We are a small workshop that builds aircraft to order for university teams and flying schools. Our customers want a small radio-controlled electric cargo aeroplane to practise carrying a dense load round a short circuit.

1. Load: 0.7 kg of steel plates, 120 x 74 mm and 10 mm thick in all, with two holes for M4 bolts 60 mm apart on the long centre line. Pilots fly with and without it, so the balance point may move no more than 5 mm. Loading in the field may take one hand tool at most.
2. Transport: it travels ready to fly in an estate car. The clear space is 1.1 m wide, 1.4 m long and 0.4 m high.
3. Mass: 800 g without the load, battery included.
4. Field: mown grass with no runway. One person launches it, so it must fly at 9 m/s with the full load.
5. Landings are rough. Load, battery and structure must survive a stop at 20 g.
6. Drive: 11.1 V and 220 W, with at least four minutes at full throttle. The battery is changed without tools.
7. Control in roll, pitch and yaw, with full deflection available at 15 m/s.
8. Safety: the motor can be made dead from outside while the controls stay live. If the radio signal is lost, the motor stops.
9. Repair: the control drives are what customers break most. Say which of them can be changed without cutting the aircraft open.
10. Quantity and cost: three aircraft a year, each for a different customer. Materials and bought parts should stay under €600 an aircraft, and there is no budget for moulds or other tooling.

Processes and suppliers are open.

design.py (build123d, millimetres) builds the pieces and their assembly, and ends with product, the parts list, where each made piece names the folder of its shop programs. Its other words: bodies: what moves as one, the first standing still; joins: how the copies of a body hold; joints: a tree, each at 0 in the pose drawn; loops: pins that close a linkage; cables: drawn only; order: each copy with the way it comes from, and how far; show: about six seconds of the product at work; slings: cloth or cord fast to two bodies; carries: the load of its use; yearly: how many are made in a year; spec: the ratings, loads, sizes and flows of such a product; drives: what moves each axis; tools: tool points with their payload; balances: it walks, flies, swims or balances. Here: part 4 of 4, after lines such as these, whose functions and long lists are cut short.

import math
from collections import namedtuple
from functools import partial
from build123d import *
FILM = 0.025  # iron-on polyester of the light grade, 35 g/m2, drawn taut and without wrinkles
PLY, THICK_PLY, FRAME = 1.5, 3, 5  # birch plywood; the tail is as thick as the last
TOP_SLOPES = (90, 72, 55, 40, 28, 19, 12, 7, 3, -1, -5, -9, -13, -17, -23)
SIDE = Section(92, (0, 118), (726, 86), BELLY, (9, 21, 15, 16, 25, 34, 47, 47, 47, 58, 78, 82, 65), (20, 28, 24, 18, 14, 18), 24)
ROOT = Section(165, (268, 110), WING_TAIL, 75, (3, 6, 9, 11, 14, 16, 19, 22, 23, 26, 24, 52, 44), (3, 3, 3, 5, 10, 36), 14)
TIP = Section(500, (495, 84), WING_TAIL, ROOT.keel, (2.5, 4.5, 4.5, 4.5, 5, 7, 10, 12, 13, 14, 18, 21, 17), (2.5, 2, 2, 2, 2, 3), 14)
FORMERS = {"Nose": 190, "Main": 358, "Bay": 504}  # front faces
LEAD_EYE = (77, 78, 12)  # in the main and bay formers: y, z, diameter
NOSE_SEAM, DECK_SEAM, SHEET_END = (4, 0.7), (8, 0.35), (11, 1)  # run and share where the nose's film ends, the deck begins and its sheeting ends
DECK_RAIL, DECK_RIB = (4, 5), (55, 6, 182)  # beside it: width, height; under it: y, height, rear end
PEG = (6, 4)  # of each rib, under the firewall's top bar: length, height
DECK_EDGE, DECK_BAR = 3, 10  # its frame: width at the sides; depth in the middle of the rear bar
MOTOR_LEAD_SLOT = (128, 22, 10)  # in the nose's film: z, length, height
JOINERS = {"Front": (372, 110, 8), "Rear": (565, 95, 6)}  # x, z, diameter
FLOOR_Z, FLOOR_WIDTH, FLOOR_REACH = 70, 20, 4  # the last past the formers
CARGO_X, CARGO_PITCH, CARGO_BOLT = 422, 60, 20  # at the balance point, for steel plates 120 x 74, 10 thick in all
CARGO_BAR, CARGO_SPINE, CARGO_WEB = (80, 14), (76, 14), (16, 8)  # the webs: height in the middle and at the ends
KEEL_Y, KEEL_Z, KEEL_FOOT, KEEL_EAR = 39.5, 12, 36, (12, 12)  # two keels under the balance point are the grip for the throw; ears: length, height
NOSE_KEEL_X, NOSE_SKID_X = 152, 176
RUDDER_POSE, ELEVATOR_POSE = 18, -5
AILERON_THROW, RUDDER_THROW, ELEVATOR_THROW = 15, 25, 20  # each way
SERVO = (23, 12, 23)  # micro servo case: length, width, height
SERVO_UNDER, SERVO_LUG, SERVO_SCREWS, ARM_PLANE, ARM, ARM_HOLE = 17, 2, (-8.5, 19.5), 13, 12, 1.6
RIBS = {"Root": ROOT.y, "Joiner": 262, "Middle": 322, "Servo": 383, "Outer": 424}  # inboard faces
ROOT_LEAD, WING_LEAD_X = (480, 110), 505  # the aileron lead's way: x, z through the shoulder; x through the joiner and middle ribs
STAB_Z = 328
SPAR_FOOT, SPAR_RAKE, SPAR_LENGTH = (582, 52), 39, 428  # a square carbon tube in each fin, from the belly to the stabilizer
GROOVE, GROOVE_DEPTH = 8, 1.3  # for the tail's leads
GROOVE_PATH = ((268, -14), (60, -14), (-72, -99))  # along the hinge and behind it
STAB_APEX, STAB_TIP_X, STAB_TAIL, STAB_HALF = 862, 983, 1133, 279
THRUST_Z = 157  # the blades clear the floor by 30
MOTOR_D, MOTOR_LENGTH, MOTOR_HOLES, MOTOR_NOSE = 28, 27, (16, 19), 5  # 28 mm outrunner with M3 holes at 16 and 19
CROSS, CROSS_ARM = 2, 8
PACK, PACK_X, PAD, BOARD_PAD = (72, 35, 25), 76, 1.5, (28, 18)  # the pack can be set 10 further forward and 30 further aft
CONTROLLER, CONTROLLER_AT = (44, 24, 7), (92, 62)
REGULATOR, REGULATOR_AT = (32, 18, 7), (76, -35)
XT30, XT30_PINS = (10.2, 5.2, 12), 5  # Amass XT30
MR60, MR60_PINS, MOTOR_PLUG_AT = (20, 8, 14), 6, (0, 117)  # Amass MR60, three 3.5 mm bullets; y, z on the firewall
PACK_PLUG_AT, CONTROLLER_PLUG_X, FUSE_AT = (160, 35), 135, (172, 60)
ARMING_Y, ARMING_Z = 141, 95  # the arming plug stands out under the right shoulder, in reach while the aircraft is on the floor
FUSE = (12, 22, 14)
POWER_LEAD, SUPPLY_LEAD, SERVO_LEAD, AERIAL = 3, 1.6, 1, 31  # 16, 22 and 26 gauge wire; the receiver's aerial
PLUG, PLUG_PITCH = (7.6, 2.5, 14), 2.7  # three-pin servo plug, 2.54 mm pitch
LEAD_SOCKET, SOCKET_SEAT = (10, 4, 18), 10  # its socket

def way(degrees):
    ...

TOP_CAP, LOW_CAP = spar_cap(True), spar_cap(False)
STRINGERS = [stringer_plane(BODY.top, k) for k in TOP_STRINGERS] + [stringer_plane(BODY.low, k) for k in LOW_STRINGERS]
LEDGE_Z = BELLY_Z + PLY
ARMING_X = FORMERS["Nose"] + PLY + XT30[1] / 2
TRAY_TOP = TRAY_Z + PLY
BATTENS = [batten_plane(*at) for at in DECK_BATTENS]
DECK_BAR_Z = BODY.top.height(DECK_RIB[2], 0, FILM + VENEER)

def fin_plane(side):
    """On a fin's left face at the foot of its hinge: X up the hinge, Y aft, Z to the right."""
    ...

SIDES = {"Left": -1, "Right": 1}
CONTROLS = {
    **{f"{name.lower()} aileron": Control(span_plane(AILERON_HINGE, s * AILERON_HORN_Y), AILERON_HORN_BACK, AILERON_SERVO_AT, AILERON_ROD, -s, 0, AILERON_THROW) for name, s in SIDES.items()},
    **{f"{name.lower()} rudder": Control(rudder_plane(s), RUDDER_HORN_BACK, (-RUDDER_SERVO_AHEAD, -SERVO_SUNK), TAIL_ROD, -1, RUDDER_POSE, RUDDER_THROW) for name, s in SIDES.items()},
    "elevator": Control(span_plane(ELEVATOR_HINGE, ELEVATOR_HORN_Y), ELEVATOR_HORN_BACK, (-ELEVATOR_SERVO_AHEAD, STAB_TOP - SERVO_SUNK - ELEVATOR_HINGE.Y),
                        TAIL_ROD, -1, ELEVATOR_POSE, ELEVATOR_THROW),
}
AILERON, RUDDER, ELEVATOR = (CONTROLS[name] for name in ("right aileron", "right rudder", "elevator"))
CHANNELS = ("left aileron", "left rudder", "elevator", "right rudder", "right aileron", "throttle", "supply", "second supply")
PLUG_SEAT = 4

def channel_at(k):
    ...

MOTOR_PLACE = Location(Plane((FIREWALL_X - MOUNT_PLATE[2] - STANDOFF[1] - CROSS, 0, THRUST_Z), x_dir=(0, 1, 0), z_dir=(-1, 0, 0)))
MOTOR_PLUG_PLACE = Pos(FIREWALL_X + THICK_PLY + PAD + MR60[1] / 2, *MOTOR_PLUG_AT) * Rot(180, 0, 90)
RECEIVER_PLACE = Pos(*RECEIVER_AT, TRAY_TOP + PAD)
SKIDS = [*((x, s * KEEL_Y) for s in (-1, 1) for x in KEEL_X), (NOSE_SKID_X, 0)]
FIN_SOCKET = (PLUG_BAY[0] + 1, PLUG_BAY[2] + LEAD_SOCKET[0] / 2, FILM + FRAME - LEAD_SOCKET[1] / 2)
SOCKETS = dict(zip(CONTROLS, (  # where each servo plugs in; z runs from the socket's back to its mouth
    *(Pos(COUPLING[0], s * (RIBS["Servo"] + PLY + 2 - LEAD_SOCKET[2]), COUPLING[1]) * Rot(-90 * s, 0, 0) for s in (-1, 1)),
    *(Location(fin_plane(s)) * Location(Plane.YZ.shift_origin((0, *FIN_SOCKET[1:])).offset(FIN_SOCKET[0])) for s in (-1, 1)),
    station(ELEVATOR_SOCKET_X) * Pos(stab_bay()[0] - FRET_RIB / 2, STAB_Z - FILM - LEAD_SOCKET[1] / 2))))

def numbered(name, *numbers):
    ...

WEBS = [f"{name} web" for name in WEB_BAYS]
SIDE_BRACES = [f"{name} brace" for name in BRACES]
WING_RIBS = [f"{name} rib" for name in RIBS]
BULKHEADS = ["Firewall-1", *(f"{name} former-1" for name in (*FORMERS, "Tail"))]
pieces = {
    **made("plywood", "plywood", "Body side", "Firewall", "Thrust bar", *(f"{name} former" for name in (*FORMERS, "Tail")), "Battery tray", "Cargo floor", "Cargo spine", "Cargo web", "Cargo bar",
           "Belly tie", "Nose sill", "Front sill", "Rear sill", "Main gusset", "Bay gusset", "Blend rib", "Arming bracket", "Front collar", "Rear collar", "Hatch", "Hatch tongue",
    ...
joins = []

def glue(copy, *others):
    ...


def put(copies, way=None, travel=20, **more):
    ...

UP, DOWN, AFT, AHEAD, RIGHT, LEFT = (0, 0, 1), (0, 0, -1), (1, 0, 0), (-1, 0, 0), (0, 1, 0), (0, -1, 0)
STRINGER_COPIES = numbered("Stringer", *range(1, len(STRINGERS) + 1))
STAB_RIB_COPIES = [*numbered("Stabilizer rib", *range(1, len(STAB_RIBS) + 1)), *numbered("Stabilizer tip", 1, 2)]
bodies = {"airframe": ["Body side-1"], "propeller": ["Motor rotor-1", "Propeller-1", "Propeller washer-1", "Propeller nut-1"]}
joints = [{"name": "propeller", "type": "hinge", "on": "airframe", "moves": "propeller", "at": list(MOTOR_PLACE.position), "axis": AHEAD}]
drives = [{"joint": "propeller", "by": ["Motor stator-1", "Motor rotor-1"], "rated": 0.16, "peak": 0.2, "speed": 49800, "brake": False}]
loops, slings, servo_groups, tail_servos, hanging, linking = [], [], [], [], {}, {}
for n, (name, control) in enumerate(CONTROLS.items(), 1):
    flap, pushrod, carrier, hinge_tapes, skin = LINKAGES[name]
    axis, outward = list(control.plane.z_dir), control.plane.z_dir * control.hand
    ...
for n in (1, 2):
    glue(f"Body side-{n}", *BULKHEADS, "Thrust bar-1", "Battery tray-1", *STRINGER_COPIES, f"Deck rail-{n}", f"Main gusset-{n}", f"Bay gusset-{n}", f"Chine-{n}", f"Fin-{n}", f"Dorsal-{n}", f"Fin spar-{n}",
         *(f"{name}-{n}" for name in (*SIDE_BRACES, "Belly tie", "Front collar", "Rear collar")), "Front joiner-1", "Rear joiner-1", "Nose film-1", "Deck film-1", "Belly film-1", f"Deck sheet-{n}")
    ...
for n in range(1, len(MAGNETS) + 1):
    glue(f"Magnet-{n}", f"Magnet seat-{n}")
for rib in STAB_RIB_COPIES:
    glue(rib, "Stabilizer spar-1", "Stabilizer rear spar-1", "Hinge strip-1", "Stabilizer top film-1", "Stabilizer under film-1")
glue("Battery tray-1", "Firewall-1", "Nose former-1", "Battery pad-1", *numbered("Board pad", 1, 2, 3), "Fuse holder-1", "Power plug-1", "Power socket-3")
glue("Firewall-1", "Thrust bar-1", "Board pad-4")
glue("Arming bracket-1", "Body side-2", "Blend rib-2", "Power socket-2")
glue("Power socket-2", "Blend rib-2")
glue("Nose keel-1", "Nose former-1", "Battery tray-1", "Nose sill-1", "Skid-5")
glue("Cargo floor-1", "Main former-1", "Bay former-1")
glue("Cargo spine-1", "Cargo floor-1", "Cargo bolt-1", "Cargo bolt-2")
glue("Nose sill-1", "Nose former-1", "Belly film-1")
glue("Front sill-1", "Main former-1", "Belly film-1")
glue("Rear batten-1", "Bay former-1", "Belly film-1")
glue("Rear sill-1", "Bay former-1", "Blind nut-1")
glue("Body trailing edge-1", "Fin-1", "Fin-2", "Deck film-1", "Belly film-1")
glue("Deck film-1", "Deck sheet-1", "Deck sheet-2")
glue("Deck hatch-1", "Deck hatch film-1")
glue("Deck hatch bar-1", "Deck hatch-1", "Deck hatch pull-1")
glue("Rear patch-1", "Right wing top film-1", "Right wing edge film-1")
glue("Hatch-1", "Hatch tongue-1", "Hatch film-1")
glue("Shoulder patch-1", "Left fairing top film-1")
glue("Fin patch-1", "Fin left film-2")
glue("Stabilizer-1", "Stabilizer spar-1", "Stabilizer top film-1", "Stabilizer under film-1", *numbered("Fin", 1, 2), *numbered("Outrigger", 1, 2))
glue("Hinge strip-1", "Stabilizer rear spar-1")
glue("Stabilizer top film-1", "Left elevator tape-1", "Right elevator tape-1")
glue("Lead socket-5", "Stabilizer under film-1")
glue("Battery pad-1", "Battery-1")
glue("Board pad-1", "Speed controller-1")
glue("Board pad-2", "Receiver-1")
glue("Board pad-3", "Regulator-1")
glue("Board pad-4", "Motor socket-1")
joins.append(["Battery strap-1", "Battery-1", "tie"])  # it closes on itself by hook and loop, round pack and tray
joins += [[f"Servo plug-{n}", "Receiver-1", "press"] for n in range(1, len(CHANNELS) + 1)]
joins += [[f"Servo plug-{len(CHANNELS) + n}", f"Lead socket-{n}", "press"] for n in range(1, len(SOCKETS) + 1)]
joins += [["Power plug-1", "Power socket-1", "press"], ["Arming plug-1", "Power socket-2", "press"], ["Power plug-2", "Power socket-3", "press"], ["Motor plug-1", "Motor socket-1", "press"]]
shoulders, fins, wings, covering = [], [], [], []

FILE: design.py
for n, (side, s) in enumerate(SIDES.items(), 1):
    out, aileron_name = (0, s, 0), f"{side.lower()} aileron"
    own = lambda *names: [f"{name}-{n}" for name in names]
    film = lambda *names: [f"{side} {name}-1" for name in names]
    glue(*own("Blend rib", "Main gusset", "Bay gusset", "Chine", "Fairing trailing edge"), "Front joiner-1", "Rear joiner-1", *film("shoulder top film", "shoulder under film"))
    glue(*own("Root rib", "Chine"))
    for name in JOINERS:
        glue(f"{name} joiner-1", *own(f"{name} collar", f"{name} sleeve"))
        glue(*own(f"{name} sleeve", "Root rib", "Joiner rib"))
    glue(*own("Chine"), *film("shoulder top film", "shoulder under film", "fairing top film", "fairing under film"))
    glue(*own("Main gusset"), *film("shoulder top film", "shoulder under film"))
    glue(*own("Shoulder edge", "Body side"), *film("shoulder under film"))
    glue(*own("Fairing trailing edge", "Wing trailing edge"), *film("fairing top film", "fairing under film"))
    glue(*film("shoulder top film"), "Nose film-1", "Deck film-1", *own("Deck rail"), *film("fairing top film"))
    glue(*film("shoulder under film"), "Belly film-1", *film("fairing under film"))
    glue(*film("fairing top film", "wing top film"))
    glue(*film("fairing under film", "wing under film"))
    glue(*own("Fin", "Outrigger", "Fin tip", "Fin stiffener"))
    glue(*own("Outrigger"), "Stabilizer spar-1", "Stabilizer rear spar-1", *numbered("Stabilizer rib", 2 * n - 1, 2 * n))
    glue(*own("Fin spar", "Fin", "Dorsal", "Fin rib"), "Tail former-1")
    glue(*own("Fin leading edge", "Dorsal", "Fin rib", "Fin tip"))
    for skin in own("Fin left film", "Fin right film"):
        glue(skin, *own("Fin", "Fin spar", "Fin tip", "Dorsal", "Fin leading edge"))
    for member in own("Top spar cap", "Lower spar cap", "Leading edge", "Wing trailing edge"):
        glue(member, *own(*WING_RIBS))
    for web in own(*WEBS):
        glue(web, *own("Top spar cap", "Lower spar cap"))
    glue(*own("Tip rib", "Top spar cap", "Lower spar cap", "Leading edge", "Wing trailing edge"))
    glue(*film("wing sheet"), *own("Top spar cap", *WING_RIBS), *film("wing top film"))
    glue(*own("Leading edge"), *film("wing nose film", "outer nose film"))
    glue(*film("wing under film"), *own("Wing trailing edge", "Tip rib", *WING_RIBS), *film("wing nose film", "outer nose film"))
    glue(*film("wing top film", "wing nose film", "outer nose film", "wing edge film", "wing patch"), *own("Wing trailing edge"))
    glue(*film("wing edge film", "edge tab"))
    glue(*own("Tip rib", "Wing tip film"))
    glue(*own("Lead socket", "Servo rib"))
    glue(f"Lead socket-{2 + n}", f"Fin-{n}")
    rails, posts = numbered("Lid rail", 2 * n - 1, 2 * n), numbered("Servo post", 2 * n - 1, 2 * n)
    for member in rails:
        glue(member, *own("Servo rib", "Outer rib"), *film("wing under film"))

    shoulders += [put(own("Main gusset", "Bay gusset"), out), put(own("Blend rib"), out, 140), put(own("Chine"), AHEAD, 60), put(own("Fairing trailing edge"), AFT), put(own("Shoulder edge"), DOWN, 60)]
    fins += [{"group": f"{side} fin", "steps": [
        put(own("Fin")), *(put(copy, LEFT) for copy in own("Fin spar", "Outrigger", "Fin tip", "Dorsal", "Fin leading edge", "Fin rib")), put(own("Fin stiffener"), fin_plane(s).y_dir),
        put(own("Fin right film"), RIGHT), put(own("Fin left film"), LEFT), put([*posts, f"Lead socket-{2 + n}"], RIGHT)]}, put(f"@{side} fin", UP, 110), put(own("Deck ledge"), UP)]
    # The link is snapped on the servo's arm while the wing's top is still open; the aileron's horn slides into its other fork.
    wings += [{"group": f"{side} servo lid", "steps": [put(own("Servo lid")), put(f"@{aileron_name} servo", UP)]}, {"group": f"{side} wing", "steps": [
        put(own("Lower spar cap")), put(own(*WING_RIBS), UP, 90), put(own("Front sleeve", "Rear sleeve"), (0, -s, 0), 115), put(rails, DOWN),
        put(own("Top spar cap"), UP), put(own(*WEBS), path=[list(Vector(1, -0.5 * s, 0) * 0.01), [0, 0, 90]]),
        put(own("Leading edge"), AHEAD, 30), put(own("Wing trailing edge"), AFT), put(own("Tip rib"), out), put(own("Lead socket"), out), put(film("wing sheet"), UP, 80), put(film("wing under film"), DOWN, 50),
        put(f"@{side} servo lid", DOWN, 30), put(numbered("Lid screw", 2 * n - 1, 2 * n), DOWN), put(f"Servo plug-{len(CHANNELS) + n}", path=[[0, 10 * s, 0], [0, 0, 30]]), linking[aileron_name],
        put(film("wing top film"), UP, 80), put(own("Wing tip film"), out), *(put(strip, AHEAD, 80) for strip in film("outer nose film", "wing nose film")),
        put(film("wing edge film"), UP, 40), put(film("edge tab"), UP, 40)]},
        put(f"@{side} wing", out, 115), put(film("wing patch"), UP), put(film("fairing under film"), DOWN, 100), put(film("fairing top film"), UP, 140), *hanging[aileron_name]]
    covering += [put(film("shoulder under film"), DOWN, 120), put(film("shoulder top film"), UP, 140)]

UNHOOK = way(TOP_SLOPES[NOSE_SEAM[0]]) * (PEG[0] + 1)

# The leads from receiver to sockets are laid in before the covering goes on; the wings' are drawn through by the openings under the patches.
order = [
    *servo_groups,
    {"group": "motor", "steps": [put(["Motor stator-1", "Motor rotor-1"]), put("Cross mount-1", AFT), put(numbered("Motor screw", 1, 2, 3, 4), AFT)]},
    {"group": "battery tray", "steps": [put("Battery tray-1"), put(["Battery pad-1", *numbered("Board pad", 1, 2, 3), "Fuse holder-1", "Power plug-1", "Power socket-3"], UP),
                                        put("Battery strap-1", in_place="threaded")]},
    {"group": "firewall", "steps": [put("Firewall-1"), put(["Thrust bar-1", *numbered("Mount plate", 1, 2)], AHEAD), put(numbered("Stand-off", 1, 2, 3, 4), AHEAD), put(numbered("Mount plate", 3, 4), AFT),
                                    put(numbered("Lock washer", 5, 6, 7, 8), AFT), put(numbered("Firewall screw", 1, 2, 3, 4), AFT), put("Board pad-4", AFT), put("@battery tray", AFT)]},
    *({"group": f"{side} side", "steps": [put(f"Body side-{n}"), put([f"{name}-{n}" for name in SIDE_BRACES], (0, -s, 0))]} for n, (side, s) in enumerate(SIDES.items(), 1)),
    *({"group": f"{name} joiner", "steps": [put(f"{name} joiner-1"), put(f"{name} collar-2", RIGHT, 190)]} for name in JOINERS),
    {"group": "cargo beam", "steps": [put("Cargo floor-1"), put("Cargo spine-1", UP), put(numbered("Cargo web", 1, 2), UP), put(numbered("Cargo bolt", 1, 2), UP, 30)]},
    {"group": "rear sill", "steps": [put("Rear sill-1"), put("Blind nut-1", UP)]},
    {"group": "hatch", "steps": [put("Hatch-1"), put("Hatch tongue-1", UP), put("Hatch film-1", DOWN)]},
    {"group": "deck hatch", "steps": [put("Deck hatch bar-1"), put([*numbered("Deck hatch rib", 1, 2), *numbered("Deck hatch edge", 1, 2)], AHEAD),
                                      *(put(f"Deck hatch batten-{n}", plane.z_dir) for n, plane in enumerate(BATTENS, 1)), put(numbered("Magnet seat", 3, 4), DOWN), put(numbered("Magnet", 3, 4), DOWN),
                                      put("Deck hatch-1", UP, 50), put("Deck hatch film-1", UP, 50), put("Deck hatch pull-1", UP)]},
    {"group": "stabilizer", "steps": [put("Stabilizer spar-1"), put("Stabilizer-1", AHEAD), put(STAB_RIB_COPIES, AFT),
                                      put(numbered("Servo bearer", 1, 2), UP), put("Stabilizer rear spar-1", AFT), put("Hinge strip-1", UP), put("Stabilizer under film-1", DOWN),
                                      put([*numbered("Servo post", 5, 6), "Lead socket-5"], DOWN)]},
    put("@Left side"), put(BULKHEADS[1:], RIGHT), put("@firewall", RIGHT, 190), put("@Right side", RIGHT),
    put("@cargo beam", path=[[0, 0, 25], [-160, 0, 0], [0, 0, 130]]), put([*numbered("Belly tie", 1, 2), "Nose sill-1", "Front sill-1", "Rear batten-1"], DOWN), put("@rear sill", DOWN),
    *(put(copy, plane.z_dir) for copy, plane in zip(STRINGER_COPIES, STRINGERS)), put(numbered("Deck rail", 1, 2), UP), put(numbered("Magnet seat", 1, 2), AHEAD), put(numbered("Magnet", 1, 2), UP),
    *(put(f"@{name} joiner", RIGHT, 380) for name in JOINERS), put(["Front collar-1", "Rear collar-1"], LEFT, 190),
    put("Arming bracket-1", RIGHT), *shoulders, put("Power socket-2", RIGHT), *fins, put("Body trailing edge-1", AFT), put("Fin patch-1", LEFT),
    put("Deck sheet-1", UP, 60), put("Deck sheet-2", UP, 60), put("Belly film-1", DOWN, 100), put("Nose film-1", AHEAD, 90), put("Deck film-1", UP, 140), *covering, *wings,
    put(["Shoulder patch-1", "Rear patch-1"], UP),
    put([*numbered("Keel", 1, 2), "Nose keel-1"], DOWN, 45), put(numbered("Skid", *range(1, len(SKIDS) + 1)), DOWN),
    # The elevator is taped to the bare hinge strip, and the top film is ironed over the tapes.
    put("@stabilizer", UP, 30), *hanging["elevator"], put("Stabilizer top film-1", UP), *tail_servos, *hanging["left rudder"], *hanging["right rudder"],
    linking["left rudder"], linking["right rudder"], linking["elevator"],
    put("@motor", AHEAD, 30), put(numbered("Lock washer", 1, 2, 3, 4), AHEAD, 40), put(numbered("Mount screw", 1, 2, 3, 4), AHEAD, 40),
    put(["Speed controller-1", "Regulator-1", "Receiver-1"], UP, 170), put("Power plug-2", path=[[-7, 0, 0], [0, 0, 170]]), put("Motor socket-1", path=[[10, 0, 0], [0, 0, 120]]), put("Motor plug-1", UP, 110),
    *(put(numbered("Servo plug", *range(n, len(CHANNELS) + 1, 2)), UP, 160) for n in (1, 2)),
    put("Cargo bar-1", DOWN, 70), put(numbered("Cargo washer", 1, 2), DOWN, 70), put(numbered("Wing nut", 1, 2), DOWN, 70),
    put("@hatch", (1, 0, -0.2), 20, turn={"at": [FORMERS["Main"], 0, LEDGE_Z], "axis": RIGHT, "angle": 10}), put("Lock washer-9", DOWN), put("Hatch screw-1", DOWN),
    put("Propeller-1", AHEAD, 30), put("Propeller washer-1", AHEAD), put("Propeller nut-1", AHEAD),
    put("Battery-1", path=[[0, 0, 2], [20, 0, 0], [0, 0, 170]]), put("Power socket-1", path=[[0, -8, 0], [0, 0, 170]]), put("@deck hatch", path=[[UNHOOK.X, 0, UNHOOK.Y], [0, 0, 40]]), put("Arming plug-1", RIGHT, 30),
]


def lead(diameter, finish, *points):
    """A lead on the airframe through the points, bent round each at a little over three diameters."""
    points = [Vector(p) for p in points]
    runs = [q - p for p, q in zip(points, points[1:])]
    through = [(points[0], runs[0])]
    for p, a, b in zip(points[1:], runs, runs[1:]):
        back = max(3.2 * diameter * math.tan(math.radians(a.get_angle(b)) / 2), 2)
        through += [(p - a.normalized() * back, a), (p + b.normalized() * back, b)]
    return {"d": diameter, "finish": finish, "through": [["airframe", list(p), list(d.normalized())] for p, d in (*through, (points[-1], runs[-1]))]}


def ribbon(*points, flat=fin_plane(1).y_dir):
    """Minus, plus and pulse side by side, along flat as far as the way allows: so they lie in the fins' grooves."""
    points = [Vector(p) for p in points]
    runs = [(q - p).normalized() for p, q in zip(points, points[1:])]
    tangents = [(a + b).normalized() for a, b in zip(runs[:1] + runs, runs + runs[-1:])]
    beside = [(flat - t * flat.dot(t)).normalized() * SERVO_LEAD * 1.05 for t in tangents]
    return [lead(SERVO_LEAD, colour, *(p + v * k for p, v in zip(points, beside))) for k, colour in ((-1, "#5a3218 rubber"), (0, "red rubber"), (1, "#e8781a rubber"))]


def from_receiver(name, z):
    x, y = channel_at(CHANNELS.index(name))
    top = RECEIVER_PLACE * Pos(x, y, PLUG_SEAT + PLUG[2])
    return [top.position, Vector(top.position.X, top.position.Y, z)]


def down_the_body(name):
    """From the receiver along the left side, to just ahead of the main former's eye; the five ribbons lie 1.8 apart."""
    start, y, z = from_receiver(name, LEAD_EYE[1]), -LEAD_EYE[0] + 1.8 * (CHANNELS.index(name) - 2), LEAD_EYE[1]
    return [*start, Vector(FORMERS["Nose"] + 10, start[1].Y, z), Vector(FORMERS["Main"] - 10, y, z)]


def on_socket(name, z):
    return (SOCKETS[name] * Pos(0, 0, z)).position


GROOVE_FLOOR = FILM + FRAME - GROOVE_DEPTH / 2


def up_the_fin(side, name, y, offset):
    """Through both eyes, under the rear joiner, through the tail former and up a fin's groove to its knee."""
    fin, start = fin_plane(side), down_the_body(name)
    _, knee, foot = [fin.from_local_coords(Vector(*p, GROOVE_FLOOR) + Vector(0, offset)) for p in GROOVE_PATH]
    return [*start, (FORMERS["Bay"] + 12, start[-1].Y, start[-1].Z), (SPAR_FOOT[0] - 6, y, 74), (SPAR_FOOT[0] + 44, y, 74), foot, knee]


def servo_leads():
    """For each servo: a lead that stays in the airframe, from the receiver to a socket, and the servo's own, from that socket's plug."""
    # An aileron servo's own lead is 50 longer than drawn, so that its lid can be lowered to reach the plug
    plug_end, out = SOCKET_SEAT + PLUG[2], []
    front, rear, exit_z = SERVO[0] - SERVO[1] / 2, -SERVO[1] / 2, 4 - SERVO_UNDER
    for side, s in SIDES.items():
        name, (x, z) = f"{side.lower()} aileron", ROOT_LEAD
        start, aileron = down_the_body(name), CONTROLS[name]
        out += ribbon(*start, (x - 30, start[-1].Y, start[-1].Z), (x, start[-1].Y + 4 * s, z), (x, s * (ROOT.y + 18), z), (WING_LEAD_X - 5, s * RIBS["Joiner"], 98),
                      (WING_LEAD_X + 10, s * (RIBS["Middle"] + 8), 94), on_socket(name, -10), on_socket(name, 0))
        out += ribbon(on_socket(name, plug_end), on_socket(name, plug_end + 10), aileron.on_case(front + 8, 14, exit_z + 12), aileron.on_case(front + 8, 9, exit_z),
                      aileron.on_case(front + 8, 0, exit_z), aileron.on_case(front, 0, exit_z), flat=Vector(1, 1, 1))
        name, fin = f"{side.lower()} rudder", fin_plane(s)
        rudder, (a, c, _) = CONTROLS[name], FIN_SOCKET
        out += ribbon(*up_the_fin(s, name, 70 * s, -2), fin.from_local_coords((a, GROOVE_PATH[0][1] - 2, GROOVE_FLOOR)))
        loop = [(a + plug_end + 6, c, FIN_SOCKET[2]), (a + plug_end + 6, c, 11), (a + plug_end - 8, c, 11)]
        out += ribbon(on_socket(name, plug_end), *(fin.from_local_coords(p) for p in loop), rudder.on_case(rear - 12, -2, exit_z), rudder.on_case(rear, -1, exit_z + 1))
    fin, (a, c) = fin_plane(-1), GROOVE_PATH[0]
    out += ribbon(*up_the_fin(-1, "elevator", -65, 2), fin.from_local_coords((a - 12, c + 2, GROOVE_FLOOR)), fin.from_local_coords((a + 8, c - 2, 18)), on_socket("elevator", -20), on_socket("elevator", 0))
    out += ribbon(on_socket("elevator", plug_end), on_socket("elevator", plug_end + 8), ELEVATOR.on_case(front + 20, -4, exit_z), ELEVATOR.on_case(front + 8, -2, exit_z),
                  ELEVATOR.on_case(front, -2, exit_z), flat=Vector(RIGHT))
    return out


def power_leads():
    red, black, pin = "red rubber", "black rubber", XT30_PINS / 2
    (px, py), (fx, fy), (cx, cy), (rx, ry) = PACK_PLUG_AT, FUSE_AT, CONTROLLER_AT, REGULATOR_AT
    pack_end, plug_z, board_z = PACK_X + PACK[0] / 2, TRAY_TOP + XT30[1] / 2, TRAY_TOP + PAD + CONTROLLER[2] / 2
    rear, front, plug_back, socket_back = cx + CONTROLLER[0] / 2, cx - CONTROLLER[0] / 2, 5 - XT30[2], XT30[2]
    (mx, my, mz), poles, phases = MOTOR_PLUG_PLACE.position, ((-1, black), (1, red)), ((-1, black), (0, "yellow rubber"), (1, red))
    wire, thin, step, turn_y, past = partial(lead, POWER_LEAD), partial(lead, SUPPLY_LEAD), POWER_LEAD + 0.2, fy + FUSE[1] / 2 + 12, ARMING_X + 10
    to_arming = lambda z: [(past, SIDE.y + 10, z), (ARMING_X, ARMING_Y - socket_back - 11, z), (ARMING_X, ARMING_Y - socket_back, z)]
    harness_y, over_pack, over_plug = py - plug_back, TRAY_TOP + PAD + PACK[2] + 2 * POWER_LEAD, mz + MR60[2] + 5
    regulator_in, regulator_out, motor_x = rx + REGULATOR[0] / 2, rx - REGULATOR[0] / 2, MOTOR_PLACE.position.X - 3
    return [
        # The pack's leads end in its socket, and have slack for its travel.
        *(wire(colour, (pack_end, -4 - j * pin, 62), (pack_end + 12, -4 - j * pin, 62), (pack_end + 30, -4 - j * pin, 78), (px + j * pin, -4 - j * pin, 62), (px + j * pin, py - socket_back, plug_z))
          for j, colour in poles),
        wire(black, (px - pin, harness_y, plug_z), (px - pin, cy - pin, plug_z), (CONTROLLER_PLUG_X + socket_back, cy - pin, plug_z)),
        wire(red, (px + pin, harness_y, plug_z), (fx - 3, fy - FUSE[1] / 2, plug_z)),
        wire(red, (fx, fy + FUSE[1] / 2, plug_z), (fx, turn_y, plug_z), (fx, turn_y - 3, ARMING_Z - pin), (past, turn_y - 3, ARMING_Z - pin), *to_arming(ARMING_Z - pin)),
        wire(red, *to_arming(ARMING_Z + pin)[::-1], (past, cy + pin, ARMING_Z + pin), (px, cy + pin, ARMING_Z + pin), (px, cy + pin, plug_z), (CONTROLLER_PLUG_X + socket_back, cy + pin, plug_z)),
        *(wire(colour, (CONTROLLER_PLUG_X + plug_back, cy + j * pin, plug_z), (rear, cy + j * pin, board_z)) for j, colour in poles),
        *ribbon((rear, cy - 9, board_z), (rear + 10, cy - 9, board_z + 4), (rear + 22, cy - 20, 96), *from_receiver("throttle", 96)[::-1]),
        *(thin(colour, (px + j * pin, harness_y, plug_z + 1.5), (px + j * pin, harness_y + 6, plug_z + 1.5), (px + j * pin, harness_y + 6, 74),
               (px + j * pin, ry + j * pin, 74), (px - 32, ry + j * pin, board_z), (regulator_in, ry + j * pin, board_z)) for j, colour in poles),
        *(thin(colour, (regulator_out, y + j, board_z), (regulator_out - 6, y + j, board_z), (regulator_out - 6, y + j, z), *(p + Vector(j, 0, 0) for p in from_receiver(name, z)[::-1]))
          for name, y, z in (("supply", ry - 4, 90), ("second supply", ry + 4, 85)) for j, colour in poles),
        *(wire(colour, (front, cy + j * MR60_PINS, board_z), (mx, cy + j * MR60_PINS, board_z), (mx, cy + j * MR60_PINS, over_pack + (j + 1) * step),
               (mx, my + j * MR60_PINS, over_pack + (j + 1) * step), (mx, my + j * MR60_PINS, mz - MR60[2])) for j, colour in phases),
        *(wire(colour, (mx, my + j * MR60_PINS, mz + MR60[2] - 5), (mx, my + j * MR60_PINS, over_plug), (mx - 14, my + j * MR60_PINS, over_plug),
               (16, j * step, MOTOR_LEAD_SLOT[0]), (motor_x, j * step, MOTOR_LEAD_SLOT[0]), (motor_x, j * step, THRUST_Z - MOTOR_D / 2)) for j, colour in phases),
    ]


def stick(aileron=0, elevator=0, rudder=0):
    """The surfaces' angles from neutral, as joint values."""
    return {"left aileron": -aileron, "right aileron": aileron, "elevator": elevator - ELEVATOR_POSE, "left rudder": rudder - RUDDER_POSE, "right rudder": rudder - RUDDER_POSE}


LIFT_AT = LOW_CAP.at(RIBS["Middle"])

product = {
    "name": "Lifting-body cargo UAV",
    "yearly": 3,
    "pieces": pieces,
    "bodies": bodies,
    "joins": joins,
    "joints": joints,
    "loops": loops,
    "slings": slings,
    "drives": drives,
    # It balances at x 420, empty or loaded: a tenth of the 494 mean chord ahead of the neutral point at 468. The pack's travel sets it from 419 to 424.
    "balances": True,
    "tools": [{"on": "Cargo floor-1", "at": [CARGO_X, 0, FLOOR_Z], "payload_kg": 0.7}],
    "carries": [{"on": ["Cargo floor-1"], "newtons": 7}],
    # 11.1 V, 16 A at full throttle: pack with its XT30 socket > plug on the tray > 25 A fuse > arming plug > XT30 socket > speed controller's plug, back to the pack's minus. Pulling the arming plug stops the motor and leaves the controls alive.
    # 11.1 V three-phase, 16 A: speed controller > MR60 > motor; the controller senses the rotor and brakes it. The throttle lead carries the pulse alone.
    # 6 V, 8 A: the pack's XT30, ahead of the fuse > regulator > two 22 gauge leads with a plug each > receiver. The receiver shuts the throttle when the signal is lost.
    # 6 V, 1.1 A each at stall, with the pulse: receiver > 26 gauge > a socket in each wing, in each fin and under the stabilizer > five servos, each with its own driver and potentiometer.
    # Pulling the pack's socket, under the deck hatch, cuts every drive.
    # The motor stands in the slipstream. Air for controller, regulator and pack enters under the nose, and leaves by the deck's vents and the outlets under the tail.
    "cables": [*power_leads(), *servo_leads()],
    "order": order,

    "show": [
        {"move": {**stick(), "propeller": 360}, "seconds": 0.8},
        {"move": {**stick(elevator=ELEVATOR_THROW), "propeller": 1440}, "seconds": 1, "steady": True},
        {"move": {**stick(AILERON_THROW, 5, -RUDDER_THROW), "propeller": 2880}, "seconds": 1.2, "steady": True},
        {"move": {**stick(-AILERON_THROW, 5, RUDDER_THROW), "propeller": 4680}, "seconds": 1.5, "steady": True},
        {"move": {**stick(elevator=-ELEVATOR_THROW), "propeller": 5760}, "seconds": 1, "steady": True},
        {"move": {**stick(0, ELEVATOR_POSE, RUDDER_POSE), "propeller": 6120}, "seconds": 0.8},
    ],
    "spec": {"grams": 800, "size": [None, 2 * TIP.y, None], "volts": 11.1, "watts": 220,
             # Each wing panel lifts a quarter of three times the loaded weight; the propeller pulls 10 N; a firm landing stops cargo, pack and nose at 20 g, and the skids drag with half of that;
             # a finger frees both magnets of the deck hatch; full rudder and elevator at 15 m/s.
             "loads": [*({"on": f"Lower spar cap-{n}", "newtons": 12, "way": UP, "at": [LIFT_AT.X, s * LIFT_AT.Y, LIFT_AT.Z]} for n, s in enumerate(SIDES.values(), 1)),
                       {"on": "Cross mount-1", "newtons": 10, "way": AHEAD, "at": [MOTOR_PLACE.position.X + CROSS, MOTOR_HOLES[0] / 2, THRUST_Z]},
                       {"on": "Cargo spine-1", "newtons": 140, "way": DOWN, "at": [CARGO_X, CARGO_SPINE[1] / 2 - 1, FLOOR_Z + PLY + THICK_PLY]},
                       {"on": "Cargo spine-1", "newtons": 70, "way": AHEAD, "at": [CARGO_X, CARGO_SPINE[1] / 2 - 1, FLOOR_Z + PLY]},
                       {"on": "Battery tray-1", "newtons": 26, "way": DOWN, "at": [PACK_X, PACK[1] / 2 - 4, TRAY_TOP]},
                       {"on": "Nose keel-1", "newtons": 55, "way": UP, "at": [NOSE_SKID_X, 0, KEEL_Z]},
                       {"on": "Deck hatch bar-1", "newtons": 12, "way": UP, "at": [DECK_RIB[2], 0, DECK_BAR_Z - DECK_BAR / 2]},
                       {"on": "Stabilizer spar-1", "newtons": 10, "way": RIGHT, "at": [STAB_TIP_X, 0, STAB_Z]},
                       {"on": "Stabilizer rear spar-1", "newtons": 10, "way": DOWN, "at": [STAB_TAIL, 0, STAB_Z]}]},
}
